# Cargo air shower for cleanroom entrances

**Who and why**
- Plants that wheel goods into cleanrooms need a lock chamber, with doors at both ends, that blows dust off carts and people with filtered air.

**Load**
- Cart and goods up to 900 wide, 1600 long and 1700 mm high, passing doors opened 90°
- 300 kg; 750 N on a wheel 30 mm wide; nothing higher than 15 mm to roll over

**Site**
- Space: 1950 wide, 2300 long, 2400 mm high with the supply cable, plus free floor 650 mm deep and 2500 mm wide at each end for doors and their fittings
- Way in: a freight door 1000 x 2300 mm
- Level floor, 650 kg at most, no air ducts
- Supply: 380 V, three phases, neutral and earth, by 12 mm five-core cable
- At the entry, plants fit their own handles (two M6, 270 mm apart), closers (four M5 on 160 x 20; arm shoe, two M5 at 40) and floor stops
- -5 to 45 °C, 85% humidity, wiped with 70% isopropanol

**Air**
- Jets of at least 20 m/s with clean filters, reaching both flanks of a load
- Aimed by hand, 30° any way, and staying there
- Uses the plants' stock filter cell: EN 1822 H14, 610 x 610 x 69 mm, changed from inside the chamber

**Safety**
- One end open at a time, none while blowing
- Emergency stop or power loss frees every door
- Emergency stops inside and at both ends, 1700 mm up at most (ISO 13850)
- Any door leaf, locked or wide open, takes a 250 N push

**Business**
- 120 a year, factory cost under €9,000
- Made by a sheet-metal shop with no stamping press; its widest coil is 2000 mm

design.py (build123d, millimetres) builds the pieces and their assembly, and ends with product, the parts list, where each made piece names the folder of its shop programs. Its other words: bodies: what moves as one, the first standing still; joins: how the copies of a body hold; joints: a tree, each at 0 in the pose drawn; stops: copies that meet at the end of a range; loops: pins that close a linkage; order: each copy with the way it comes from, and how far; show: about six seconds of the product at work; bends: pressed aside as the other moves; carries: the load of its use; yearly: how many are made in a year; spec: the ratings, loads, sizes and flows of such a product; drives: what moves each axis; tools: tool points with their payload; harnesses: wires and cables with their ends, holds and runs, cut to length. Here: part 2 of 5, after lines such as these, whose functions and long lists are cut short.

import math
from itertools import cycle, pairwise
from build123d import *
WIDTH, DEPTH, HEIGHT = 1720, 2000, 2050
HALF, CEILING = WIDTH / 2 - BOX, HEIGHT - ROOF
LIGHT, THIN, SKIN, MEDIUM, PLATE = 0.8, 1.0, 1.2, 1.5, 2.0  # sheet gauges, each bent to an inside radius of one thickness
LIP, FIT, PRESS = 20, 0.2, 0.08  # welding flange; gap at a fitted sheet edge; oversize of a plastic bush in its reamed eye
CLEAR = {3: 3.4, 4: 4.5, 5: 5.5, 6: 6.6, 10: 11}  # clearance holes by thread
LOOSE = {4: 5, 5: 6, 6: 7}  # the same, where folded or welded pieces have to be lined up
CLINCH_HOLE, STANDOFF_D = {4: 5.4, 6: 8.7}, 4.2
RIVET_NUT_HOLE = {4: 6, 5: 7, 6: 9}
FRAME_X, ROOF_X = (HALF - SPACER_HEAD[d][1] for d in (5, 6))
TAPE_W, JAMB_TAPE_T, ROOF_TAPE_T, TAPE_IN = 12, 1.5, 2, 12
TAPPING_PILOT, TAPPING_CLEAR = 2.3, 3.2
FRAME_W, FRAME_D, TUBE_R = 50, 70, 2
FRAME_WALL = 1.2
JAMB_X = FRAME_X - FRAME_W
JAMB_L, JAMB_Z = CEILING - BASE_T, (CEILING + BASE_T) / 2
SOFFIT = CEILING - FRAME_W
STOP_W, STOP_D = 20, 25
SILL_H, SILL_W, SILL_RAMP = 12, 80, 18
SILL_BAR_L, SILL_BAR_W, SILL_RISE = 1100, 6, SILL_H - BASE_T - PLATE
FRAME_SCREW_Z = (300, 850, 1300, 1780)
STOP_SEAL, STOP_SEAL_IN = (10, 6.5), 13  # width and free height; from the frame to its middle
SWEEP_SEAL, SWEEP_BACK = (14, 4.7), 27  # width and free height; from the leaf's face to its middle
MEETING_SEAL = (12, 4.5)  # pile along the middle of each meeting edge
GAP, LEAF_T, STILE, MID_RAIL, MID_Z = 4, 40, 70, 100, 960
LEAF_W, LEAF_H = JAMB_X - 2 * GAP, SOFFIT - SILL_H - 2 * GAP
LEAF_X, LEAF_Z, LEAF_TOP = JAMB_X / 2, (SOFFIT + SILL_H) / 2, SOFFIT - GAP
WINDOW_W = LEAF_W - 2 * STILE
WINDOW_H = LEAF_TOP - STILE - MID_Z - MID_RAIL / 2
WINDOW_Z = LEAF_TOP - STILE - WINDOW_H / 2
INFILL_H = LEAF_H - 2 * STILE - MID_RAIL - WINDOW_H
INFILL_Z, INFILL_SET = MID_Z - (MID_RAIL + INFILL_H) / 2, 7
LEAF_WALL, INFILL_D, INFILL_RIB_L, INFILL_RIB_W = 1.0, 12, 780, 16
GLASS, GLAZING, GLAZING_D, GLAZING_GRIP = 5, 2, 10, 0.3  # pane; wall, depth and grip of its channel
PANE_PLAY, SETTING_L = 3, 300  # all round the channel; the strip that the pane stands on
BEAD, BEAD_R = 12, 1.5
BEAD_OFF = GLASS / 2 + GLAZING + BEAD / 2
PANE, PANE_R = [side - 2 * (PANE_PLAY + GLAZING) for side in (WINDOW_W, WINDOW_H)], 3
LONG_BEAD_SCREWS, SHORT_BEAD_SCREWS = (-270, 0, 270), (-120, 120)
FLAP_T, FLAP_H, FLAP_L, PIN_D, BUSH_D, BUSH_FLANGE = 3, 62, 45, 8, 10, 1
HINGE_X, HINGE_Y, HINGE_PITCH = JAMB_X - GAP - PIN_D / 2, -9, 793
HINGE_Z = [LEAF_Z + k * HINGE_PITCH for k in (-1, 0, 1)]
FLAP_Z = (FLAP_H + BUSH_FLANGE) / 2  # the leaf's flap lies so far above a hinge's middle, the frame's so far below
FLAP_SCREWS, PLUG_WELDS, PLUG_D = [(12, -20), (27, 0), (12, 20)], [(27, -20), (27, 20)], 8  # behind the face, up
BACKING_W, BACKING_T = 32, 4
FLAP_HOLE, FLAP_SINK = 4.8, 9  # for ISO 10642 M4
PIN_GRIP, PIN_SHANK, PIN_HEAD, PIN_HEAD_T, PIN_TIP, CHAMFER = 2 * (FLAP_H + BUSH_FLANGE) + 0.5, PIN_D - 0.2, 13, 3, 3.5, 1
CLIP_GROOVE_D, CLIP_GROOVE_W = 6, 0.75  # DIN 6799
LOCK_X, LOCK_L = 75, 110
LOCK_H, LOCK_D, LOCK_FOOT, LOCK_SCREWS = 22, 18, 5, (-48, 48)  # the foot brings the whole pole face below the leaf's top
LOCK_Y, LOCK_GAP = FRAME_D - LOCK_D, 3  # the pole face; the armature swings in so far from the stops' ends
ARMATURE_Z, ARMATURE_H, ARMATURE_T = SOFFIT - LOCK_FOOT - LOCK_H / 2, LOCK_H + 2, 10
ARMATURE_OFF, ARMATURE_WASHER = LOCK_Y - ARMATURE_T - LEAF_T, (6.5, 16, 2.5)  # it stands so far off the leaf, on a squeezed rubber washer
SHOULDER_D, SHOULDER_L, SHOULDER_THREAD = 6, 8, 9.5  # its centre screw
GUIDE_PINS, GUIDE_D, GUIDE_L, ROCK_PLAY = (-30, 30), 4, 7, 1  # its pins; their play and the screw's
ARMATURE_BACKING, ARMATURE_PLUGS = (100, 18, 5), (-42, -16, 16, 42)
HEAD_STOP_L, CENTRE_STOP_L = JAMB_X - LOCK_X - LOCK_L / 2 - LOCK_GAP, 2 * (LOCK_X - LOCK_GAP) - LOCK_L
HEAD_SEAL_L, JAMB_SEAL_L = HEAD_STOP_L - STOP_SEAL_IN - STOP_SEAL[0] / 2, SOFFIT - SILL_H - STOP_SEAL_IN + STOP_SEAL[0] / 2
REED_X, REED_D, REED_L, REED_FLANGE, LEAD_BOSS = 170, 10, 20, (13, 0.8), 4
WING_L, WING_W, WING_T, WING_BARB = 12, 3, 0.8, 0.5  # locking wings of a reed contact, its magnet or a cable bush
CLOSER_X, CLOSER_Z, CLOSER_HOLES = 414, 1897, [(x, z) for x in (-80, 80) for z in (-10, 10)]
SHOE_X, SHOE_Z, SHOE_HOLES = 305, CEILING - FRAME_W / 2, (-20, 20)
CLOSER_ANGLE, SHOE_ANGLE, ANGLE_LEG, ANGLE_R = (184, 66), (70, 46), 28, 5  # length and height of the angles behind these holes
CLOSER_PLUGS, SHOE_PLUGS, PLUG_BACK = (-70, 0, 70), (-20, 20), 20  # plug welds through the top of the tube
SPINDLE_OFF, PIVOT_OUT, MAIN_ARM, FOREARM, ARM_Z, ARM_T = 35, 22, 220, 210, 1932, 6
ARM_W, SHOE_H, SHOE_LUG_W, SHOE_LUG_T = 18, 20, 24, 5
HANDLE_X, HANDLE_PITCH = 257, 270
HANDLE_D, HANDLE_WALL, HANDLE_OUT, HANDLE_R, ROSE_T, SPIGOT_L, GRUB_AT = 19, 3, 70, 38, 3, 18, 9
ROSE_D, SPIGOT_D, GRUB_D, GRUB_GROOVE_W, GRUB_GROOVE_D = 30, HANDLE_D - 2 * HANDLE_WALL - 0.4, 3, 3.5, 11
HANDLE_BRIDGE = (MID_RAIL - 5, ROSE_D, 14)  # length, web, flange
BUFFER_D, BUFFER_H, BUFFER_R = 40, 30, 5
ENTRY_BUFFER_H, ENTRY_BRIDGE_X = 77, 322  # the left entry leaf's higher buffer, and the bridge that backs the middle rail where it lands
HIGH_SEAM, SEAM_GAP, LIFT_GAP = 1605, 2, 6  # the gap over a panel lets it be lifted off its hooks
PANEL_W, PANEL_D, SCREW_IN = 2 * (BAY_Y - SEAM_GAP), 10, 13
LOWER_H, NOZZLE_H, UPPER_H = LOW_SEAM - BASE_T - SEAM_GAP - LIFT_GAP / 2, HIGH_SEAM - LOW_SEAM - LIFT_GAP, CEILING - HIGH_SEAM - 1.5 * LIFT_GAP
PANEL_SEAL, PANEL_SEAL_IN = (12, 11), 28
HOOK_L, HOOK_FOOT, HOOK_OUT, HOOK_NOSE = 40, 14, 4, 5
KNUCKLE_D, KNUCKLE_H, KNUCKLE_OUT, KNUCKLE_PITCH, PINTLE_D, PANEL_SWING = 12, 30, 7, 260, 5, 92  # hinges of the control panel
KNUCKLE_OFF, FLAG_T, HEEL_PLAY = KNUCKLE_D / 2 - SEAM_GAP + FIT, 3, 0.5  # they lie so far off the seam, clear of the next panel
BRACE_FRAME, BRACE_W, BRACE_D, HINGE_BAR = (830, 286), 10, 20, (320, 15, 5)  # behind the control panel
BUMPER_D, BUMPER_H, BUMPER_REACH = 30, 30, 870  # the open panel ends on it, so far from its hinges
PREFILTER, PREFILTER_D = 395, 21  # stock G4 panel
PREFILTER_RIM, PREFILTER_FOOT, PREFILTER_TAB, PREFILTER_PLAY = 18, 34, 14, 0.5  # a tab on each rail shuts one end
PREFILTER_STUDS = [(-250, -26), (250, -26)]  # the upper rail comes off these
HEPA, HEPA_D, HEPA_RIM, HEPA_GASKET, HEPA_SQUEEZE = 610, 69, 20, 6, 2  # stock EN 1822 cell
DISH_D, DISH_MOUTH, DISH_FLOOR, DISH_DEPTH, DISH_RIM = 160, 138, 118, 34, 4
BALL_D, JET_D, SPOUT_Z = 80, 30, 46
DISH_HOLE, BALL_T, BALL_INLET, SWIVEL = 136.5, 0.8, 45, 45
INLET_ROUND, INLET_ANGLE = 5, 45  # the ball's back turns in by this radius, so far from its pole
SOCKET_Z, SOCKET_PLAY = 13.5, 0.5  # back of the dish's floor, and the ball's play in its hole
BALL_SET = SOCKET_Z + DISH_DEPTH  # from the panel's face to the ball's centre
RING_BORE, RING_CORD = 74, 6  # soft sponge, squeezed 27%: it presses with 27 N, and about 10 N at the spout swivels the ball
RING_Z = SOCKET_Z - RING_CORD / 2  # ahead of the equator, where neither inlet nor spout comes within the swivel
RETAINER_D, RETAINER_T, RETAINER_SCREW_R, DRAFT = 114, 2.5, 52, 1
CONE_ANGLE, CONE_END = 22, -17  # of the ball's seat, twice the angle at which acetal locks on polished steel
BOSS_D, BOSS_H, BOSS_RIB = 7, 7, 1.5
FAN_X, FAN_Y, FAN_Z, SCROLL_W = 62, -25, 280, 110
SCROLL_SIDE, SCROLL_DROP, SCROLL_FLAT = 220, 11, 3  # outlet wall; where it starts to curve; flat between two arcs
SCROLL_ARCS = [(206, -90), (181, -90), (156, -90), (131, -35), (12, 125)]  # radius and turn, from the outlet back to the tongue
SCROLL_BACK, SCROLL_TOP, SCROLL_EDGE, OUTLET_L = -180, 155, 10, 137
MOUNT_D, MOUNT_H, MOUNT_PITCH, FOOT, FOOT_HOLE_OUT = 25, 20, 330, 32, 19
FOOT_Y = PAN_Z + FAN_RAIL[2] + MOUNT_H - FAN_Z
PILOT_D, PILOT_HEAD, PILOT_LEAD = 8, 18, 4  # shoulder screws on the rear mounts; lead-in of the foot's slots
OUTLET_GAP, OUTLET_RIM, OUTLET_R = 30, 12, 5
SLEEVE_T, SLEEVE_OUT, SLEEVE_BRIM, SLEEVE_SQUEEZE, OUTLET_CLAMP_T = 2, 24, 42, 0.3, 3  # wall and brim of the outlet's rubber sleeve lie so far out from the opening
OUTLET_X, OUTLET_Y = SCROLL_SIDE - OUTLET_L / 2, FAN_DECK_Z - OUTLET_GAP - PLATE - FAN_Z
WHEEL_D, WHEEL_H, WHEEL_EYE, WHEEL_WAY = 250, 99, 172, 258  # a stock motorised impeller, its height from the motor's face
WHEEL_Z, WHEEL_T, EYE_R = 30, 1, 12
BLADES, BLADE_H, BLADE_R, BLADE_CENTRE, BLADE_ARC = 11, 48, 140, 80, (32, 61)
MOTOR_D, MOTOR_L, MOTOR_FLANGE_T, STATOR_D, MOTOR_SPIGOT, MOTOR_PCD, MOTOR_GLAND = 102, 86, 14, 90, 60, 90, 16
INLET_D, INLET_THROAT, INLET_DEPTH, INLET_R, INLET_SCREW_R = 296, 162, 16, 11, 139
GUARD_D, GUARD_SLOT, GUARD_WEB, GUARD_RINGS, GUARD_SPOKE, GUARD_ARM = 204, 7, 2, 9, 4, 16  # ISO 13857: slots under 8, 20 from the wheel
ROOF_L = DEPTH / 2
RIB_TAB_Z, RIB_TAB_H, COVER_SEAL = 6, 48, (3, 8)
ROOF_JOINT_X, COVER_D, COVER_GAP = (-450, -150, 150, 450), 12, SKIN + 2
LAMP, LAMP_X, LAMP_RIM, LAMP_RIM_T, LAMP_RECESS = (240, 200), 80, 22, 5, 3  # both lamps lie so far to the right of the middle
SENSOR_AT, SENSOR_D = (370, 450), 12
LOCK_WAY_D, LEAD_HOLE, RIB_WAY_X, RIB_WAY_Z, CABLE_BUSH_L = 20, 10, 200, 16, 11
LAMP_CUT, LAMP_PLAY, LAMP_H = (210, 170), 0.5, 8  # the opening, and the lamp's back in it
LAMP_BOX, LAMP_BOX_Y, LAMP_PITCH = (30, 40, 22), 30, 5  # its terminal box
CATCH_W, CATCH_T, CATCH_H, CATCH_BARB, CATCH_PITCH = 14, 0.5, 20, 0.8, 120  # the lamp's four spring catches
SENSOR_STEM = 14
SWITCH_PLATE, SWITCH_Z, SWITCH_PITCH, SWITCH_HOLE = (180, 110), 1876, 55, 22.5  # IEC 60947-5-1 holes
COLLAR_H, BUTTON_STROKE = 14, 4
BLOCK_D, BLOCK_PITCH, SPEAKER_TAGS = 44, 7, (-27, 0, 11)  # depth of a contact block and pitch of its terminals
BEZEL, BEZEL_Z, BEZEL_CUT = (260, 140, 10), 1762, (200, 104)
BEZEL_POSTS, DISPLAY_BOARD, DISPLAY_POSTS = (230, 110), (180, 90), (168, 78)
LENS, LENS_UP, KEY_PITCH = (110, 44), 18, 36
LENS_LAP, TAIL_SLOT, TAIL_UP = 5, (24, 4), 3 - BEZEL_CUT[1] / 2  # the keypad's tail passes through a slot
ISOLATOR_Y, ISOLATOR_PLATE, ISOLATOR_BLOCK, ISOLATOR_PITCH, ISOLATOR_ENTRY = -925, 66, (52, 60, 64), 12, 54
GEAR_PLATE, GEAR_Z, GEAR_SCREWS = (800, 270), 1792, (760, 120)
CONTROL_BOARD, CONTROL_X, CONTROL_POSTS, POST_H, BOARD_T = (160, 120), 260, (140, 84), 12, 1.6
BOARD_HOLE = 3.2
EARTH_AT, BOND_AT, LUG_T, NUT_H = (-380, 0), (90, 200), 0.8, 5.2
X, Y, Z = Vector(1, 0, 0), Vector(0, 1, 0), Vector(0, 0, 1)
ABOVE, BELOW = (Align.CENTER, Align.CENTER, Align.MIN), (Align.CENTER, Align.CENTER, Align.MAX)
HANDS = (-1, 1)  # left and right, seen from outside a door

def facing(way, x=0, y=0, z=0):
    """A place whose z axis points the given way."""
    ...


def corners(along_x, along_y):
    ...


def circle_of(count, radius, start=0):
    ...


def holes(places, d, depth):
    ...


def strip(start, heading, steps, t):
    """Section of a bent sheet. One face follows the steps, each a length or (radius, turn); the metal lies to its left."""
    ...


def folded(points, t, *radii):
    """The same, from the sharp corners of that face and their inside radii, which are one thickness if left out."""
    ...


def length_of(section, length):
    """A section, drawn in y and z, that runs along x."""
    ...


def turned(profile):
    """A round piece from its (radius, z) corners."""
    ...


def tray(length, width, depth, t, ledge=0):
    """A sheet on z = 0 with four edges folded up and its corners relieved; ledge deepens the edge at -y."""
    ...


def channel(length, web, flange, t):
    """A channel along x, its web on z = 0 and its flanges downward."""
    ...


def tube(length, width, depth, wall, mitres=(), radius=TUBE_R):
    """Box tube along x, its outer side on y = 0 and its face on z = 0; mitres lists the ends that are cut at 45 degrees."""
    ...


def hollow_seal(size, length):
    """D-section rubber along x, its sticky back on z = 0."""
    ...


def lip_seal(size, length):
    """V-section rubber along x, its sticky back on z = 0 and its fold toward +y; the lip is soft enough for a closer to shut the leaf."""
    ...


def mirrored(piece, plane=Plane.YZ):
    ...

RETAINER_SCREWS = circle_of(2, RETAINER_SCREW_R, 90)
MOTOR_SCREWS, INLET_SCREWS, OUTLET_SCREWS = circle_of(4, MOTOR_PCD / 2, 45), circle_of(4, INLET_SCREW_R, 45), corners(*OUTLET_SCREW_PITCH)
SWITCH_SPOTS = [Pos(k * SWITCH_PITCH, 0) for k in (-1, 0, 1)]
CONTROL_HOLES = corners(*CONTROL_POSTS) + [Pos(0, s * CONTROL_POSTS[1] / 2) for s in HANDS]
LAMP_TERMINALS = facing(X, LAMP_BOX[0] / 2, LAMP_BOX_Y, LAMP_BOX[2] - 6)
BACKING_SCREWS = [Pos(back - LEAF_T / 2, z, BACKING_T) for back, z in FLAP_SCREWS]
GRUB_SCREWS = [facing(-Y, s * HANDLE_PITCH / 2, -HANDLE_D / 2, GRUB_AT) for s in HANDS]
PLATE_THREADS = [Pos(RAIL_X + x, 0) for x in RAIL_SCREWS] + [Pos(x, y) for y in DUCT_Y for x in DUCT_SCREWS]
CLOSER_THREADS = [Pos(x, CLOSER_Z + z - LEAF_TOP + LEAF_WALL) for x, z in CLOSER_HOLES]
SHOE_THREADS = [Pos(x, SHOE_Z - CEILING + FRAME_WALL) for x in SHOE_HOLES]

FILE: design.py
def make_hinge_bar():
    """Welded to the control panel's face and end flange, behind both hinges."""
    with BuildPart() as piece:
        Box(*HINGE_BAR, align=ABOVE)
    return piece.part


def make_panel_hook():
    """Its foot lies on z = 0, and a panel's top edge hangs on y = 0."""
    return length_of(folded([(-HOOK_FOOT, 0), (0, 0), (0, HOOK_OUT), (HOOK_NOSE, HOOK_OUT)], THIN), HOOK_L)


def make_prefilter_rail():
    """A Z section; the prefilters' edges lie along y = 0."""
    half, stop = PREFILTER - 2 * THIN, PREFILTER + PREFILTER_PLAY
    with BuildPart() as piece:
        add(length_of(folded([(-PREFILTER_FOOT, 0), (0, 0), (0, PREFILTER_D), (PREFILTER_RIM, PREFILTER_D)], THIN), 2 * half))
        tab = folded([(half, PREFILTER_D), (stop, PREFILTER_D), (stop, PREFILTER_D - PREFILTER_TAB)], THIN)
        extrude(Plane.XZ.offset(-PREFILTER_RIM) * tab, PREFILTER_TAB, dir=-Y)
        holes([Pos(*spot) for spot in PREFILTER_STUDS], LOOSE[4], THIN)
    return piece.part


def make_panel_cross_seal():
    return hollow_seal(PANEL_SEAL, PANEL_W - 2 * PANEL_SEAL_IN + PANEL_SEAL[0])


def make_nozzle_panel_seal():
    return hollow_seal(PANEL_SEAL, NOZZLE_H - 2 * PANEL_SEAL_IN - PANEL_SEAL[0])


def make_lower_panel_seal():
    return hollow_seal(PANEL_SEAL, LOWER_H - 2 * PANEL_SEAL_IN - PANEL_SEAL[0])


def make_upper_panel_seal():
    return hollow_seal(PANEL_SEAL, UPPER_H - 2 * PANEL_SEAL_IN - PANEL_SEAL[0])


# ======== Nozzles


def ball_radius_at(z):
    return math.sqrt((BALL_D / 2) ** 2 - z**2)


def make_nozzle_dish():
    """The ball stands free in the hole of its floor, and the spout stops on that edge; its rim is turned back onto the panel."""
    seat, crest = round(ball_radius_at(SOCKET_Z), 1) + SOCKET_PLAY, BALL_SET + DISH_RIM
    profile = [(seat, SOCKET_Z), (DISH_FLOOR / 2, SOCKET_Z), (DISH_MOUTH / 2, crest), (DISH_D / 2 - THIN, crest), (DISH_D / 2 - THIN, BALL_SET)]
    with BuildPart() as piece:
        revolve(Plane.XZ * folded(profile, THIN, 2), Axis.Z)
        holes([Pos(0, 0, SOCKET_Z) * screw for screw in RETAINER_SCREWS], CLEAR[3], THIN)
    return piece.part


def ball_cup():
    """The ball's front half as it is spun, before the end of its spout is cut out."""
    radius, neck, lip = BALL_D / 2, 2, 3 * BALL_T
    shoulder = math.degrees(math.acos((JET_D / 2 + BALL_T + neck) / (radius + neck)))
    spout = SPOUT_Z - lip - (radius + neck) * math.sin(math.radians(shoulder))
    with BuildPart() as piece:
        revolve(Plane.XZ * strip((radius, 0), 90, [(radius, shoulder), (neck, -shoulder), spout, (lip, 90), JET_D / 4], BALL_T), Axis.Z)
    return piece.part


def make_nozzle_ball():
    """The half with the spout; the back half is welded on at the equator, and the seam is polished away."""
    with BuildPart() as piece:
        add(ball_cup())
        Hole(JET_D / 2)
    return piece.part


def make_ball_back():
    """Its back is turned in and flat, so that the inlet's cut edge lies inside the sphere and passes clear of the seat."""
    centre = Vector(0, INLET_ROUND - BALL_D / 2).rotate(Axis.Z, INLET_ANGLE)
    steps = [centre.X - BALL_INLET / 2, (INLET_ROUND, INLET_ANGLE), (BALL_D / 2, 90 - INLET_ANGLE)]
    with BuildPart() as piece:
        revolve(Plane.XZ * strip((BALL_INLET / 2, centre.Y - INLET_ROUND), 0, steps, BALL_T), Axis.Z)
    return piece.part


def retainer_bore():
    """Radius and z of its mouth, of the start of the cone that touches the ball, and of that cone's end."""
    taper, cone = (math.tan(math.radians(angle)) for angle in (DRAFT, CONE_ANGLE))
    wall, seat = RING_BORE / 2 + RING_CORD - taper * RING_Z, BALL_D / 2 * math.hypot(1, cone)  # both at the equator
    knee = (wall - seat) / (cone - taper)
    return [(wall + taper * SOCKET_Z, SOCKET_Z), (seat + cone * knee, knee), (seat + cone * CONE_END, CONE_END)]


def make_nozzle_retainer():
    """A moulded socket. The ball rests in its cone, and the friction ring, shut in its mouth by the dish, presses it there."""
    mouth, knee, end = retainer_bore()
    bosses = [Pos(0, 0, SOCKET_Z - RETAINER_T) * screw for screw in RETAINER_SCREWS]
    with BuildPart() as piece:
        revolve(Plane.XZ * folded([(RETAINER_D / 2, SOCKET_Z), mouth, knee, end], RETAINER_T, 1), Axis.Z)
        with BuildSketch(*bosses):
            Circle(BOSS_D / 2)
        extrude(amount=-BOSS_H, taper=DRAFT)
        with BuildSketch(*bosses):
            Rectangle(RETAINER_SCREW_R - mouth[0] - RETAINER_T / 2, BOSS_RIB, align=(Align.MAX, Align.CENTER))
        extrude(amount=1 - BOSS_H, taper=DRAFT)
        holes(bosses, TAPPING_PILOT, BOSS_H)
    return piece.part


# ======== Blowers


def scroll_side(t):
    """A side of the scroll on z = 0, its foot folded toward +z."""
    side, neck, heel = SCROLL_SIDE + SCROLL_EDGE, SCROLL_SIDE - OUTLET_L - SCROLL_EDGE, FOOT_Y + LIP
    with BuildPart() as piece:
        with BuildSketch() as outline:
            Polygon((SCROLL_BACK, heel), (side, heel), (side, OUTLET_Y), (neck, OUTLET_Y), (neck, SCROLL_TOP), (SCROLL_BACK, SCROLL_TOP), align=None)
            shoulder, throat = outline.vertices().group_by(Axis.Y)[1].sort_by(Axis.X)
            fillet(shoulder, SCROLL_ARCS[2][0] + SCROLL_EDGE)
            fillet(outline.vertices().sort_by_distance(throat)[0], 5)
        extrude(amount=t)
        extrude(Plane.YZ.offset(SCROLL_BACK) * folded([(FOOT_Y, FOOT), (FOOT_Y, 0), (heel, 0)], t), side - SCROLL_BACK, dir=X)
    return piece.part


def make_scroll_motor_plate():
    """Two open slots in its foot slide under the pilot screws of the rear mounts, and stop on them."""
    slot, mouth = PILOT_D + 2 * FIT, FOOT - FOOT_HOLE_OUT
    with BuildPart() as piece:
        add(mirrored(scroll_side(PLATE), Plane.XY))
        holes([Pos()], MOTOR_SPIGOT + 0.3, PLATE)
        holes(MOTOR_SCREWS, CLEAR[6], PLATE)
        with BuildSketch(*[facing(Y, s * MOUNT_PITCH / 2 - FAN_Y, FOOT_Y, -FOOT_HOLE_OUT) for s in HANDS]):
            with Locations((0, mouth)):
                SlotCenterToCenter(2 * mouth, slot, rotation=90)
                RegularPolygon(slot / 2 + PILOT_LEAD, 4)
        extrude(amount=PLATE, mode=Mode.SUBTRACT)
    return piece.part


def make_scroll_inlet_plate():
    """The wheel goes in and out through its opening."""
    with BuildPart() as piece:
        add(scroll_side(MEDIUM))
        holes([Pos()], WHEEL_WAY, MEDIUM)
        holes(INLET_SCREWS, CLINCH_HOLE[4], MEDIUM)
        holes([facing(Y, s * MOUNT_PITCH / 2 - FAN_Y, FOOT_Y, FOOT_HOLE_OUT) for s in HANDS], LOOSE[6], MEDIUM)
    return piece.part


def make_scroll_wrapper():
    steps = [step for arc in SCROLL_ARCS for step in (SCROLL_FLAT, arc)][1:]
    with BuildPart() as piece:
        extrude(strip((SCROLL_SIDE, OUTLET_Y), -90, [OUTLET_Y - SCROLL_DROP, *steps, OUTLET_Y], THIN), SCROLL_W, dir=Z)
        split(bisect_by=Plane.XZ.offset(-OUTLET_Y))
    return piece.part


def round_outlet(inner, outer):
    """A band round the blower's outlet, between two distances from its edge."""
    with BuildSketch() as band:
        RectangleRounded(OUTLET_L + 2 * outer, SCROLL_W + 2 * outer, OUTLET_R + outer - OUTLET_RIM)
        if inner:
            RectangleRounded(OUTLET_L + 2 * inner, SCROLL_W + 2 * inner, OUTLET_R + inner - OUTLET_RIM, mode=Mode.SUBTRACT)
        else:
            Rectangle(OUTLET_L, SCROLL_W, mode=Mode.SUBTRACT)
    return band.sketch


def make_outlet_flange():
    with BuildPart() as piece:
        extrude(round_outlet(0, OUTLET_RIM), PLATE)
    return piece.part


def make_outlet_seal():
    """A flexible sleeve. Its floor overhangs the outlet flange, so the brim is held down while the blower slides in, and then drawn up to the deck."""
    with BuildPart() as piece:
        extrude(round_outlet(0, SLEEVE_OUT), SLEEVE_T)
        extrude(round_outlet(SLEEVE_OUT - SLEEVE_T, SLEEVE_OUT), OUTLET_GAP)
        extrude(Plane.XY.offset(OUTLET_GAP) * round_outlet(SLEEVE_OUT - SLEEVE_T, SLEEVE_BRIM), -SLEEVE_T)
        holes(OUTLET_SCREWS, LOOSE[4], OUTLET_GAP)
    return piece.part


def make_outlet_clamp():
    with BuildPart() as piece:
        extrude(round_outlet(SLEEVE_OUT + 1, SLEEVE_BRIM), OUTLET_CLAMP_T)
        holes(OUTLET_SCREWS, LOOSE[4], OUTLET_CLAMP_T)
    return piece.part


def inlet_cup():
    """The inlet ring as it is spun, before its bottom is cut out."""
    throat = INLET_THROAT / 2 + THIN
    profile = [(throat / 2, -INLET_DEPTH), (throat, -INLET_DEPTH), (throat, 0), (INLET_D / 2, 0)]
    with BuildPart() as piece:
        revolve(Plane.XZ * folded(profile, THIN, 2 * THIN, INLET_R), Axis.Z)
    return piece.part


def make_inlet_ring():
    """A bell mouth that dips into the wheel's eye."""
    with BuildPart() as piece:
        add(inlet_cup())
        Hole(INLET_THROAT / 2)
        holes(INLET_SCREWS, CLEAR[4], THIN)
    return piece.part


def make_inlet_guard():
    """Keeps fingers from the wheel while a panel is off."""
    pitch, mouth = GUARD_SLOT + GUARD_WEB, INLET_THROAT / 2 + INLET_R
    with BuildPart() as piece:
        with BuildSketch():
            Circle(GUARD_D / 2)
            for turn in (45, -45):
                SlotCenterToCenter(2 * INLET_SCREW_R, GUARD_ARM, rotation=turn)
            for k in range(GUARD_RINGS):
                Circle(mouth - k * pitch, mode=Mode.SUBTRACT)
                Circle(mouth - k * pitch - GUARD_SLOT)
            for turn in (0, 60, 120):
                Rectangle(2 * (mouth + GUARD_WEB), GUARD_SPOKE, rotation=turn)
        extrude(amount=SKIN)
        holes(INLET_SCREWS, CLEAR[4], SKIN)
    return piece.part


# ======== Door frames: x along a member, its outer side on y = 0, z out of the door


def hinge_holes(y, heights, wall):
    """In one wall of a tube: the screw holes of each flap, and the plug-weld holes of its backing plate."""
    holes([facing(Y, h + up, y, -back) for h in heights for back, up in FLAP_SCREWS], CLEAR[4], wall)
    holes([facing(Y, h + up, y, -back) for h in heights for back, up in PLUG_WELDS], PLUG_D, wall)


def make_left_jamb():
    with BuildPart() as piece:
        add(tube(JAMB_L, FRAME_W, FRAME_D, FRAME_WALL, [1]))
        hinge_holes(-FRAME_W, [z - FLAP_Z - JAMB_Z for z in HINGE_Z], FRAME_WALL)
        holes([facing(Y, z - JAMB_Z, 0, -FRAME_D / 2) for z in FRAME_SCREW_Z], RIVET_NUT_HOLE[5], FRAME_WALL)
    return piece.part


def make_right_jamb():
    return mirrored(make_left_jamb())


def make_header():
    lock_z = -LOCK_Y - LOCK_D / 2
    with BuildPart() as piece:
        add(tube(2 * FRAME_X, FRAME_W, FRAME_D, FRAME_WALL, HANDS))
        holes([Pos(s * SHOE_X + x, SHOE_Z - CEILING) for s in HANDS for x in SHOE_HOLES], LOOSE[5], FRAME_WALL)
        holes([facing(Y, s * SHOE_X + x, 0, -PLUG_BACK) for s in HANDS for x in SHOE_PLUGS], PLUG_D, FRAME_WALL)
        holes([facing(Y, s * LOCK_X + x, -FRAME_W, lock_z) for s in HANDS for x in LOCK_SCREWS], RIVET_NUT_HOLE[4], FRAME_WALL)
        holes([facing(Y, s * LOCK_X, -FRAME_W, lock_z) for s in HANDS], LEAD_HOLE, FRAME_WALL)
        holes([facing(Y, s * REED_X, -FRAME_W, -LEAF_T / 2) for s in HANDS], REED_D, FRAME_WALL)
        holes([facing(Y, 0, 0, -FRAME_D / 2)], LOCK_WAY_D + 2, FRAME_WALL)
    return piece.part


def make_jamb_stop():
    return tube(SOFFIT - STOP_W - SILL_H, STOP_W, STOP_D, THIN)


def make_head_stop():
    return tube(HEAD_STOP_L, STOP_W, STOP_D, THIN)


def make_centre_stop():
    return tube(CENTRE_STOP_L, STOP_W, STOP_D, THIN)


def make_threshold():
    """Its toes are broken 0.5 with a flap brush."""
    crown = SILL_W / 2 - SILL_RAMP
    return length_of(folded([(-SILL_W / 2, 0), (-crown, SILL_RISE), (crown, SILL_RISE), (SILL_W / 2, 0)], PLATE), 2 * JAMB_X)


def make_threshold_bar():
    """Props the threshold's crown under a cart's wheel."""
    with BuildPart() as piece:
        Box(SILL_BAR_L, SILL_BAR_W, SILL_RISE, align=ABOVE)
    return piece.part


def make_jamb_seal():
    """Its fold faces the doorway, from where the heel of the closing leaf wipes onto the lip."""
    return lip_seal(STOP_SEAL, JAMB_SEAL_L)


def make_head_seal():
    return lip_seal(STOP_SEAL, HEAD_SEAL_L)


def make_centre_seal():
    return lip_seal(STOP_SEAL, CENTRE_STOP_L)


# ======== Leaves


def stile():
    with BuildPart() as piece:
        add(tube(LEAF_H, STILE, LEAF_T, LEAF_WALL, HANDS))
        holes([facing(Y, WINDOW_Z - LEAF_Z + x, -STILE, -LEAF_T / 2 - BEAD_OFF) for x in LONG_BEAD_SCREWS], TAPPING_PILOT, LEAF_WALL)
    return piece.part


def make_left_hinge_stile():
    with BuildPart() as piece:
        add(stile())
        hinge_holes(0, [z + FLAP_Z - LEAF_Z for z in HINGE_Z], LEAF_WALL)
    return piece.part


def make_right_hinge_stile():
    return mirrored(make_left_hinge_stile())


def make_left_meeting_stile():
    return mirrored(stile())


def make_right_meeting_stile():
    return stile()


def make_right_top_rail():
    with BuildPart() as piece:
        add(tube(LEAF_W, STILE, LEAF_T, LEAF_WALL, HANDS))
        holes([Pos(CLOSER_X - LEAF_X + x, CLOSER_Z - LEAF_TOP + z) for x, z in CLOSER_HOLES], LOOSE[5], LEAF_WALL)
        holes([facing(Y, CLOSER_X - LEAF_X + x, 0, -PLUG_BACK) for x in CLOSER_PLUGS], PLUG_D, LEAF_WALL)
        for spots, d in (([0], CLEAR[SHOULDER_D]), (GUIDE_PINS, LOOSE[5]), (ARMATURE_PLUGS, PLUG_D)):
            holes([Pos(LOCK_X - LEAF_X + x, ARMATURE_Z - LEAF_TOP, -LEAF_T) for x in spots], d, LEAF_WALL)
        holes([facing(Y, REED_X - LEAF_X, 0, -LEAF_T / 2)], REED_D, LEAF_WALL)
        holes([facing(Y, x, -STILE, -LEAF_T / 2 - BEAD_OFF) for x in SHORT_BEAD_SCREWS], TAPPING_PILOT, LEAF_WALL)
    return piece.part


def make_left_top_rail():
    return mirrored(make_right_top_rail())


def make_bottom_rail():
    return tube(LEAF_W, STILE, LEAF_T, LEAF_WALL, HANDS)


def make_right_middle_rail():
    with BuildPart() as piece:
        add(tube(WINDOW_W, MID_RAIL, LEAF_T, LEAF_WALL))
        holes([Pos(HANDLE_X - LEAF_X + s * HANDLE_PITCH / 2, -MID_RAIL / 2) for s in HANDS], RIVET_NUT_HOLE[6], LEAF_WALL)
        holes([facing(Y, x, 0, -LEAF_T / 2 - BEAD_OFF) for x in SHORT_BEAD_SCREWS], TAPPING_PILOT, LEAF_WALL)
    return piece.part


def make_left_middle_rail():
    return mirrored(make_right_middle_rail())


def make_infill_tray():
    return tray(WINDOW_W, INFILL_H, INFILL_D, LIGHT)


def make_infill_rib():
    """A Z section, bonded upright between the two trays so that they don't drum."""
    inside = LEAF_T / 2 - INFILL_SET - LIGHT
    return length_of(folded([(-INFILL_RIB_W, -inside), (0, -inside), (0, inside - LIGHT), (INFILL_RIB_W - LIGHT, inside - LIGHT)], LIGHT), INFILL_RIB_L)


def bead(length, screws=()):
    with BuildPart() as piece:
        add(tube(length, BEAD, BEAD, LIGHT, radius=BEAD_R))
        if screws:
            holes([facing(Y, x, 0, -BEAD / 2) for x in screws], TAPPING_CLEAR, BEAD)
    return piece.part


def make_long_fixed_bead():
    return bead(WINDOW_H)


def make_short_fixed_bead():
    return bead(WINDOW_W - 2 * BEAD)


def make_long_screwed_bead():
    return bead(WINDOW_H - 1, LONG_BEAD_SCREWS)


def make_short_screwed_bead():
    return bead(WINDOW_W - 2 * BEAD - 1, SHORT_BEAD_SCREWS)


def make_pane():
    with BuildPart() as piece:
        with BuildSketch():
            RectangleRounded(*PANE, PANE_R)
        extrude(amount=GLASS)
    return piece.part


def glazing_channel(length):
    """Mitred rubber channel, its back on y = 0."""
    with BuildPart() as piece:
        with BuildSketch():
            Polygon((length / 2, 0), (-length / 2, 0), (GLAZING_D - length / 2, -GLAZING_D), (length / 2 - GLAZING_D, -GLAZING_D), align=None)
        extrude(amount=GLASS / 2 + GLAZING, both=True)
        with Locations((0, -GLAZING - GLAZING_D / 2)):
            Box(length, GLAZING_D, GLASS - 2 * GLAZING_GRIP, mode=Mode.SUBTRACT)
    return piece.part


def make_long_glazing_channel():
    return glazing_channel(WINDOW_H - 2 * PANE_PLAY)


def make_short_glazing_channel():
    return glazing_channel(WINDOW_W - 2 * PANE_PLAY)


def make_setting_strip():
    return soft_strip(SETTING_L, GLASS + 2 * GLAZING, PANE_PLAY)


def make_sweep_seal():
    return lip_seal(SWEEP_SEAL, LEAF_W)


# ======== Hinges and handles


def flap_holes(bore, countersunk):
    """countersunk is the way that the screw heads face."""
    return [facing(countersunk, (bore + FLAP_T + countersunk.X * FLAP_T) / 2, back - HINGE_Y, z) for back, z in FLAP_SCREWS]

def flap(bore, countersunk):
    """A hinge flap curled round the z axis."""
    with BuildPart() as piece:
        extrude(strip((bore / 2, FLAP_L), -90, [FLAP_L, (bore / 2, -280)], FLAP_T), FLAP_H / 2, both=True)
        with Locations(*flap_holes(bore, countersunk)):
            CounterSinkHole(FLAP_HOLE / 2, FLAP_SINK / 2, FLAP_T, 90)
    return piece.part


def make_frame_flap():
    return flap(BUSH_D, -X)


def make_leaf_flap():
    return flap(PIN_D, X)


def make_backing_plate():
    with BuildPart() as piece:
        with BuildSketch():
            RectangleRounded(BACKING_W, FLAP_H, 2)
        extrude(amount=BACKING_T)
        holes(BACKING_SCREWS, 4, BACKING_T)
    return piece.part


def backing_angle(length, height, threads):
    """Lies inside a tube, against its face on z = 0 and its top on y = 0, and carries a closer's pull to the tube's corners."""
    with BuildPart() as piece:
        add(length_of(folded([(0, -ANGLE_LEG), (0, 0), (-height, 0)], BACKING_T, ANGLE_R), length))
        holes(threads, 5, BACKING_T)
    return piece.part


def make_closer_angle():
    return backing_angle(*CLOSER_ANGLE, CLOSER_THREADS)


def make_shoe_angle():
    return backing_angle(*SHOE_ANGLE, SHOE_THREADS)


def make_armature_backing():
    """Plug welded inside the top rail, against its wall on z = 0. It takes the armature's centre screw and guide pins."""
    length, height, thickness = ARMATURE_BACKING
    with BuildPart() as piece:
        with BuildSketch():
            RectangleRounded(length, height, 2)
        extrude(amount=-thickness)
        holes([Pos()], 5, thickness)
        holes([Pos(x, 0) for x in GUIDE_PINS], GUIDE_D + ROCK_PLAY, thickness)
    return piece.part


def make_hinge_pin():
    """Hangs by its head; an E-clip in the groove keeps it down."""
    with BuildPart() as piece:
        Cylinder(PIN_HEAD / 2, PIN_HEAD_T, align=ABOVE)
        Cylinder(PIN_SHANK / 2, PIN_GRIP + PIN_TIP, align=BELOW)
        rims = piece.edges().filter_by(GeomType.CIRCLE).sort_by(Axis.Z)
        chamfer([rims[0], rims[-1]], CHAMFER)
        with Locations((0, 0, -PIN_GRIP)):
            add(ring(CLIP_GROOVE_D, PIN_HEAD, -CLIP_GROOVE_W), mode=Mode.SUBTRACT)
    return piece.part


def make_pull_handle():
    """Bent tube, its two mouths on z = 0; set screws from below hold it on the spigots."""
    half = HANDLE_PITCH / 2
    with BuildPart() as piece:
        with BuildLine(Plane.XZ):
            FilletPolyline((-half, 0), (-half, HANDLE_OUT), (half, HANDLE_OUT), (half, 0), radius=HANDLE_R)
        with BuildSketch():
            with Locations((-half, 0)):
                Circle(HANDLE_D / 2)
                Circle(HANDLE_D / 2 - HANDLE_WALL, mode=Mode.SUBTRACT)
        sweep()
        holes(GRUB_SCREWS, GRUB_D, 2 * HANDLE_WALL)
    return piece.part


def make_handle_bridge():
    """Stands inside the middle rail, its web on z = 0, and carries a handle's push and pull to the tube's corners."""
    with BuildPart() as piece:
        add(channel(*HANDLE_BRIDGE, PLATE))
        holes([Pos()], RIVET_NUT_HOLE[6], PLATE)
    return piece.part


def make_handle_spigot():
    """A rose with a stem for the handle's tube; the set screw bears in its groove."""
    with BuildPart() as piece:
        Cylinder(ROSE_D / 2, ROSE_T, align=BELOW)
        chamfer(piece.edges().sort_by(Axis.Z)[-1], CHAMFER)
        Cylinder(SPIGOT_D / 2, SPIGOT_L, align=ABOVE)
        chamfer(piece.edges().sort_by(Axis.Z)[-1], CHAMFER)
        with Locations((0, 0, GRUB_AT - GRUB_GROOVE_W / 2)):
            add(ring(GRUB_GROOVE_D, ROSE_D, GRUB_GROOVE_W), mode=Mode.SUBTRACT)
        Hole(CLEAR[6] / 2)
    return piece.part


# ======== Controls


def make_switch_plate():
    with BuildPart() as piece:
        with BuildSketch():
            RectangleRounded(*SWITCH_PLATE, 2)
        extrude(amount=MEDIUM)
        holes(SWITCH_SPOTS, SWITCH_HOLE, MEDIUM)
    return piece.part


def make_bezel():
    with BuildPart() as piece:
        add(tray(*BEZEL, SKIN))
        with BuildSketch():
            with Locations((0, LENS_UP)):
                RectangleRounded(LENS[0] - 2 * LENS_LAP, LENS[1] - 2 * LENS_LAP, 2)
            with Locations((0, TAIL_UP)):
                SlotOverall(*TAIL_SLOT)
        extrude(amount=SKIN, mode=Mode.SUBTRACT)
        holes(corners(*BEZEL_POSTS) + corners(*DISPLAY_POSTS), STANDOFF_D, SKIN)
    return piece.part


def make_display_lens():
    with BuildPart() as piece:
        with BuildSketch():
            RectangleRounded(*LENS, 3)
        extrude(amount=THIN)
    return piece.part


def board(size, posts):
    with BuildPart() as piece:
        Box(*size, BOARD_T, align=ABOVE)
        holes(posts, BOARD_HOLE, BOARD_T)
    return piece.part


def make_display_board():
    return board(DISPLAY_BOARD, corners(*DISPLAY_POSTS))


def make_control_board():
    return board(CONTROL_BOARD, CONTROL_HOLES)


def make_mounting_plate():
    with BuildPart() as piece:
        with BuildSketch():
            RectangleRounded(*GEAR_PLATE, 5)
        extrude(amount=-PLATE)
        holes(corners(*GEAR_SCREWS), LOOSE[6], PLATE)
        holes(PLATE_THREADS, CLINCH_HOLE[4], PLATE)
        holes([Pos(CONTROL_X, 0) * post for post in CONTROL_HOLES], STANDOFF_D, PLATE)
        holes([Pos(*EARTH_AT)], 6, PLATE)
    return piece.part


# ======== Bought units


def square_frame(length, width, rim, depth):
    with BuildPart() as piece:
        Box(length, width, depth, align=ABOVE)
        Box(length - 2 * rim, width - 2 * rim, depth, align=ABOVE, mode=Mode.SUBTRACT)
    return piece.part


def pleated_filter(length, width, depth, rim, pleats):
    inside, fold = length - 2 * rim, depth / 4
    zigzag = [(inside * (k / (2 * pleats) - 0.5), 2 + fold * (k % 2)) for k in range(2 * pleats + 1)]
    with BuildPart() as piece:
        add(square_frame(length, width, rim, depth))
        with BuildSketch(Plane.XZ):
            Polygon(*zigzag, *[(x, z + depth - fold - 4) for x, z in zigzag[::-1]], align=None)
        extrude(amount=width / 2 - rim, both=True)
    return piece.part


def make_hepa_filter():
    return pleated_filter(HEPA, HEPA, HEPA_D, HEPA_RIM, 30)


def make_hepa_gasket():
    return square_frame(HEPA - 4, HEPA - 4, HEPA_RIM - 4, HEPA_GASKET)


def make_prefilter():
    return pleated_filter(PREFILTER, PREFILTER, PREFILTER_D, PREFILTER_RIM, 12)


def make_motor_case():
    """The stator with its flange, whose face lies on z = 0; the lead leaves downward from a gland on the spigot."""
    with BuildPart() as piece:
        Cylinder(MOTOR_D / 2, MOTOR_FLANGE_T, align=ABOVE)
        Cylinder(STATOR_D / 2, MOTOR_L - 8, align=ABOVE)
        Cylinder(MOTOR_SPIGOT / 2, PLATE, align=BELOW)
        Cylinder(MOTOR_GLAND / 2, MOTOR_GLAND, align=BELOW)
        holes(MOTOR_SCREWS, 6, 12)
    return piece.part


def make_impeller():
    """The motor's external rotor with its backward-curved wheel, which are sold balanced as one; the air that it draws cools it."""
    root, tip = BLADE_ARC
    start, shroud = Vector(BLADE_R, 0).rotate(Axis.Z, -root), WHEEL_Z + WHEEL_T + BLADE_H
    blade = strip((start.X, start.Y), -root - 90, [(BLADE_R, root - tip)], WHEEL_T)
    with BuildPart() as piece:
        with Locations((0, 0, MOTOR_L)):
            Cylinder(MOTOR_D / 2, MOTOR_L - MOTOR_FLANGE_T - 2, align=BELOW)
        fillet(piece.edges().sort_by(Axis.Z)[-1], 14)
        Cylinder(STATOR_D / 2 + 0.05, MOTOR_L - 8, align=ABOVE, mode=Mode.SUBTRACT)
        with Locations((0, 0, WHEEL_Z)):
            add(ring(MOTOR_D - 2, WHEEL_D, WHEEL_T))
        for place in circle_of(BLADES, -BLADE_CENTRE):
            extrude(Pos(0, 0, shroud) * place * blade, BLADE_H, dir=-Z)
        revolve(Plane.XZ * folded([(WHEEL_EYE / 2, WHEEL_H), (WHEEL_EYE / 2, shroud), (WHEEL_D / 2, shroud)], WHEEL_T, EYE_R), Axis.Z)
    return piece.part


def make_rubber_mount():
    return turned([(0, -8), (3, -8), (3, 0), (MOUNT_D / 2, 0), (MOUNT_D / 2, MOUNT_H), (3, MOUNT_H), (3, MOUNT_H - 10), (0, MOUNT_H - 10)])


def soft_strip(length, width, thickness):
    with BuildPart() as piece:
        Box(length, width, thickness, align=ABOVE)
    return piece.part


def make_meeting_seal():
    """The two leaves' piles brush through each other, so either leaf opens or shuts first."""
    return soft_strip(LEAF_H, *MEETING_SEAL)


def make_jamb_tape():
    return soft_strip(JAMB_L, TAPE_W, JAMB_TAPE_T)


def make_roof_tape():
    return soft_strip(DEPTH - TAPE_W, TAPE_W, ROOF_TAPE_T)


def make_cover_seal():
    """One length, pressed into the slot all round a roof cover."""
    thickness, depth = COVER_SEAL
    return square_frame(2 * ROOF_X + thickness - COVER_GAP - SKIN, ROOF_L + thickness - COVER_GAP - SKIN, thickness, depth)


def make_lock_magnet():
    """Takes the place of a length of door stop under the header. Its pole face, toward -y, stands proud of its foot."""
    with BuildPart() as piece:
        with Locations((0, 0, -LOCK_FOOT)):
            Box(LOCK_L, LOCK_D, LOCK_H, align=BELOW)
        with Locations((0, 0.5)):
            Box(LOCK_L, LOCK_D - 1, LOCK_FOOT, align=BELOW)
        Cylinder(LEAD_HOLE / 2 - 0.5, LEAD_BOSS, align=ABOVE)  # sleeves the leads through the header's wall
        with Locations(*[facing(-Z, x, 0, -LOCK_FOOT - LOCK_H) for x in LOCK_SCREWS]):
            CounterBoreHole(CLEAR[4] / 2, 4, 5)
    return piece.part


def make_armature():
    """Its face on z = 0. It rocks on one centre screw to lie flat on the magnet, and two loose pins keep it level."""
    with BuildPart() as piece:
        Box(LOCK_L, ARMATURE_H, ARMATURE_T, align=BELOW)
        CounterBoreHole((SHOULDER_D + ROCK_PLAY) / 2, SHOULDER_D, ARMATURE_T + ARMATURE_OFF + LEAF_WALL - SHOULDER_L)
        with Locations(*[(x, 0, -ARMATURE_T) for x in GUIDE_PINS]):
            Cylinder(GUIDE_D / 2, GUIDE_L, align=BELOW)
    return piece.part


def winged_bush(bore, hole, length, flange, wall):
    """Its flange bears on z = 0, and two wings spring out behind the wall."""
    r, catch, wing = (hole - FIT) / 2, -wall - FIT / 2, min(WING_L, length - 2)
    with BuildPart() as piece:
        add(flanged_bush(bore, 2 * r, length, *flange))
        with PolarLocations(r, 2):
            Box(6 * WING_T, WING_W + 1, wing, align=BELOW, mode=Mode.SUBTRACT)
        with BuildSketch(Plane.XZ):
            back, face = r - FIT - WING_T, r - FIT
            Polygon((back, -wing), (face, -wing), (face, -wing / 2), (hole / 2 + WING_BARB, catch), (back, catch), align=None)
            mirror(about=Plane.YZ)
        extrude(amount=WING_W / 2, both=True)
    return piece.part


def make_reed_contact():
    return winged_bush(0, REED_D, REED_L, REED_FLANGE, FRAME_WALL)


def make_door_magnet():
    return winged_bush(0, REED_D, 15, REED_FLANGE, LEAF_WALL)


def make_closer_body():
    """Its back on z = 0 and its spindle along y; it is turned over for the other hand."""
    with BuildPart() as piece:
        Box(140, 44, 2 * PIVOT_OUT - 2, align=ABOVE)
        fillet(piece.edges().filter_by(Axis.X).group_by(Axis.Z)[-1], 8)
        Box(180, 44, 8, align=ABOVE)
        holes([Pos(*hole) for hole in CLOSER_HOLES], CLEAR[5], 8)
        holes([facing(Y, -SPINDLE_OFF, 0, PIVOT_OUT)], 14.1, 22)
    return piece.part


def closer_link(length):
    with BuildPart() as piece:
        with BuildSketch():
            with Locations((length / 2, 0)):
                SlotCenterToCenter(length, ARM_W)
        extrude(amount=ARM_T)
    return piece.part


def elbow(s):
    """Where a closer's two arms meet when the leaf is shut."""
    span = CLOSER_X - SPINDLE_OFF - SHOE_X
    along = (FOREARM**2 + span**2 - MAIN_ARM**2) / (2 * span)
    return Vector(s * (SHOE_X + along), -PIVOT_OUT - math.sqrt(FOREARM**2 - along**2), ARM_Z + ARM_T)


def make_closer_arm():
    """With the spindle below it and the elbow pin above."""
    top, foot, groove = CLOSER_Z - ARM_Z + 22.1, CLOSER_Z - ARM_Z - 22.1, ARM_T + 0.6
    with BuildPart() as piece:
        add(closer_link(MAIN_ARM))
        add(turned([(0, foot - 4), (9, foot - 4), (9, foot), (7, foot), (7, top), (8.5, top), (8.5, 0), (0, 0)]))
        with Locations((MAIN_ARM, 0, ARM_T)):
            add(turned([(0, 0), (7, 0), (7, 0.4), (4, 0.4), (4, groove), (3, groove), (3, groove + 0.75), (4, groove + 0.75), (4, groove + 2.5), (0, groove + 2.5)]))
    return piece.part


def make_closer_forearm():
    with BuildPart() as piece:
        add(closer_link(FOREARM))
        holes([Pos(FOREARM, 0)], 8.1, ARM_T)
        with Locations((0, 0, ARM_T)):
            add(turned([(0, 0), (7, 0), (7, 0.4), (4, 0.4), (4, SHOE_LUG_T + 0.6), (6, SHOE_LUG_T + 0.6), (6, SHOE_LUG_T + 2), (0, SHOE_LUG_T + 2)]))
    return piece.part


def make_closer_shoe():
    with BuildPart() as piece:
        Box(60, SHOE_H, 4, align=ABOVE)
        with BuildSketch(Plane.XZ.offset(SHOE_H / 2)) as lug:
            Rectangle(SHOE_LUG_W, PIVOT_OUT + SHOE_LUG_W / 2, align=(Align.CENTER, Align.MIN))
            fillet(lug.vertices().group_by(Axis.Y)[-1], 10)
        extrude(amount=-SHOE_LUG_T)
        holes([Pos(x, 0) for x in SHOE_HOLES], CLEAR[5], 4)
        holes([facing(Y, 0, -SHOE_H / 2, PIVOT_OUT)], 8.1, SHOE_LUG_T)
    return piece.part


def wall_buffer(height):
    with BuildPart() as piece:
        Cylinder(BUFFER_D / 2, height, align=ABOVE)
        fillet(piece.edges().sort_by(Axis.Z)[-1], BUFFER_R)
    return piece.part


def make_wall_buffer():
    return wall_buffer(BUFFER_H)


def make_entry_buffer():
    """Keeps the bare left entry leaf off the stop button."""
    return wall_buffer(ENTRY_BUFFER_H)


def make_panel_bumper():
    """Hangs under the ceiling, which lies on z = 0."""
    with BuildPart() as piece:
        Cylinder(BUMPER_D / 2, BUMPER_H, align=BELOW)
        fillet(piece.edges().sort_by(Axis.Z)[0], BUFFER_R)
        Cylinder(3, 10, align=ABOVE)
    return piece.part


def make_ceiling_lamp():
    """A bevelled frame round a sunken diffuser. Its rim bears on z = 0, and four catches spring out over the ceiling sheet."""
    edge, ledge = LAMP_CUT[1] / 2, SKIN + FIT / 2
    face = edge - FIT
    with BuildPart() as piece:
        with BuildSketch():
            RectangleRounded(*LAMP, 4)
        extrude(amount=-LAMP_RIM_T)
        chamfer(piece.edges().group_by(Axis.Z)[0], LAMP_RIM_T / 2)
        with BuildSketch(Plane.XY.offset(-LAMP_RIM_T)):
            Rectangle(*[side - 2 * LAMP_RIM for side in LAMP])
        extrude(amount=LAMP_RECESS, mode=Mode.SUBTRACT)
        with BuildSketch():
            RectangleRounded(*[side - 2 * LAMP_PLAY for side in LAMP_CUT], 4)
            with Locations(*corners(CATCH_PITCH, LAMP_CUT[1])):
                Rectangle(CATCH_W + 2, 2 * LAMP_H, mode=Mode.SUBTRACT)
        extrude(amount=LAMP_H)
        with BuildSketch(*[Plane.YZ.offset(s * CATCH_PITCH / 2) for s in HANDS]):
            root, back = edge - LAMP_H, face - CATCH_T
            Polygon((root - CATCH_T, 0), (root, 0), (root, CATCH_H - CATCH_T), (back, CATCH_H - CATCH_T), (back, ledge), (edge + CATCH_BARB, ledge), (face, LAMP_H), (face, CATCH_H), (root - CATCH_T, CATCH_H), align=None)
            mirror(about=Plane.YZ)
        extrude(amount=CATCH_W / 2, both=True)
        with Locations((0, LAMP_BOX_Y)):
            Box(*LAMP_BOX, align=ABOVE)
        holes([LAMP_TERMINALS * Pos(s * LAMP_PITCH / 2, 0) for s in HANDS], 3, 8)
    return piece.part


def make_infrared_sensor():
    return turned([(0, -40), (5, -40), (8, -36), (8, -8), (14, -5), (14, 0), (SENSOR_D / 2, 0), (SENSOR_D / 2, SENSOR_STEM), (0, SENSOR_STEM)])


def switch_collar():
    """The fixed part of a 22 mm operator, bearing on z = 0."""
    return turned([(0, -16), (11, -16), (11, 0), (15, 0), (15, COLLAR_H - 2), (13, COLLAR_H), (8, COLLAR_H), (8, -10), (0, -10)])


def switch_stem():
    return [(0, BUTTON_STROKE - 10), (7.9, BUTTON_STROKE - 10), (7.9, COLLAR_H + BUTTON_STROKE)]


def make_stop_collar():
    return switch_collar()


def make_stop_mushroom():
    under = COLLAR_H + BUTTON_STROKE
    with BuildPart() as piece:
        add(turned([*switch_stem(), (13, under), (20, under + 5), (20, under + 16), (0, under + 16)]))
        fillet(piece.edges().sort_by(Axis.Z)[-1], 7)
    return piece.part


def make_button_collar():
    return switch_collar()


def make_button_cap():
    under = COLLAR_H + BUTTON_STROKE
    with BuildPart() as piece:
        add(turned([*switch_stem(), (12, under), (12, under + 9), (0, under + 9)]))
        fillet(piece.edges().sort_by(Axis.Z)[-1], 3)
    return piece.part


def make_selector_collar():
    return switch_collar()


def make_selector_knob():
    with BuildPart() as piece:
        add(turned([(0, -10), (7.9, -10), (7.9, COLLAR_H), (12.5, COLLAR_H), (12.5, COLLAR_H + 3), (0, COLLAR_H + 3)]))
        with BuildSketch(Plane.XY.offset(COLLAR_H + 3)):
            SlotOverall(24, 8, rotation=90)
        extrude(amount=11)
    return piece.part


def make_isolator_plate():
    """A padlock passes its lug and the handle when that is off."""
    with BuildPart() as piece:
        with BuildSketch():
            RectangleRounded(ISOLATOR_PLATE, ISOLATOR_PLATE, 5)
            Circle(8, mode=Mode.SUBTRACT)
        extrude(amount=COLLAR_H)
        add(switch_collar())
        with Locations((-23, -9, COLLAR_H)):
            Box(16, 5, 18, align=ABOVE)
        holes([facing(Y, -23, 0, COLLAR_H + 10)], 8, 12)
    return piece.part


def make_isolator_handle():
    with BuildPart() as piece:
        add(turned([(0, -10), (7.9, -10), (7.9, COLLAR_H), (14, COLLAR_H), (14, COLLAR_H + 4), (0, COLLAR_H + 4)]))
        with BuildSketch(Plane.XY.offset(COLLAR_H + 1)):
            SlotOverall(ISOLATOR_PLATE, 12)
        extrude(amount=20)
        holes([facing(Y, -23, 0, COLLAR_H + 10)], 8, 12)
    return piece.part


def make_isolator_block():
    """Screws onto its plate from behind the skin, which lies on z = 0; wires enter above and below, under screws in its back."""
    _, height, depth = ISOLATOR_BLOCK
    with BuildPart() as piece:
        Box(*ISOLATOR_BLOCK, align=BELOW)
        holes([Pos()], 22, 18)
        for s in HANDS:
            with Locations(Pos(0, s * (height / 2 - 6), -depth), facing(Y * s, 0, s * height / 2, -ISOLATOR_ENTRY)):
                with GridLocations(ISOLATOR_PITCH, 0, 4, 1):
                    Hole(3, 6)
    return piece.part


def make_post_knuckle():
    """The lower half of a flag hinge. It has no stop, so a push on the open panel puts no moment on the flags."""
    with BuildPart() as piece:
        Cylinder(KNUCKLE_D / 2, KNUCKLE_H, align=BELOW)
        with Locations((0, KNUCKLE_OFF)):
            Box(KNUCKLE_OUT + PANEL_D, FLAG_T, KNUCKLE_H, align=(Align.MAX, Align.CENTER, Align.MAX))
        Hole(PINTLE_D / 2)
    return piece.part


def make_knuckle_pin():
    """Driven in from below once the panel is in place; a knurl under its head holds it."""
    with BuildPart() as piece:
        Cylinder(PINTLE_D / 2, 2 * KNUCKLE_H - 4, align=ABOVE)
        Cylinder(4, 2, align=BELOW)
    return piece.part


def make_panel_knuckle():
    with BuildPart() as piece:
        Cylinder(KNUCKLE_D / 2, KNUCKLE_H, align=ABOVE)
        with Locations((0, KNUCKLE_OFF - SEAM_GAP)):
            Box(KNUCKLE_OUT + PANEL_D - 2 * HEEL_PLAY, FLAG_T, KNUCKLE_H, align=(Align.MAX, Align.MIN, Align.MIN))
        holes([Pos()], PINTLE_D + 0.1, KNUCKLE_H - 3)
    return piece.part


def signal_lamp():
    with BuildPart() as piece:
        add(turned([(0, -16), (11, -16), (11, 0), (15, 0), (15, 4), (12.5, 4), (12.5, 14), (0, 14)]))
        fillet(piece.edges().sort_by(Axis.Z)[-1], 5)
    return piece.part


def make_red_lamp():
    return signal_lamp()


def make_green_lamp():
    return signal_lamp()


def operator_block(terminals):
    """Screws onto an operator from behind the panel, which lies on z = 0; wires enter its back, under screws in its side."""
    with BuildPart() as piece:
        Cylinder(15, 10, align=BELOW)
        with Locations((0, 0, -10)):
            Box(30, 40, BLOCK_D - 10, align=BELOW)
        holes([Pos()], 22, 18)
        with Locations(Pos(0, 0, -BLOCK_D), facing(Y, 0, 20, 5 - BLOCK_D)):
            with GridLocations(BLOCK_PITCH, 0, terminals, 1):
                Hole(2, 8)
    return piece.part


def make_contact_block():
    return operator_block(2)


def make_selector_block():
    return operator_block(2)


def make_lit_contact_block():
    return operator_block(4)


def make_lamp_block():
    return operator_block(2)


def make_keypad():
    """Stop, manual blow, light, up and down, under the window for the lens."""
    with BuildPart() as piece:
        with BuildSketch():
            RectangleRounded(BEZEL[0] - 16, BEZEL[1] - 16, 5)
            with Locations((0, LENS_UP)):
                RectangleRounded(LENS[0] + 1, LENS[1] + 1, 3, mode=Mode.SUBTRACT)
        extrude(amount=THIN)
        with BuildSketch():
            with Locations(*[(k * KEY_PITCH, -30) for k in range(-2, 3)]):
                RectangleRounded(24, 18, 4)
        extrude(amount=THIN + 0.6)
    return piece.part
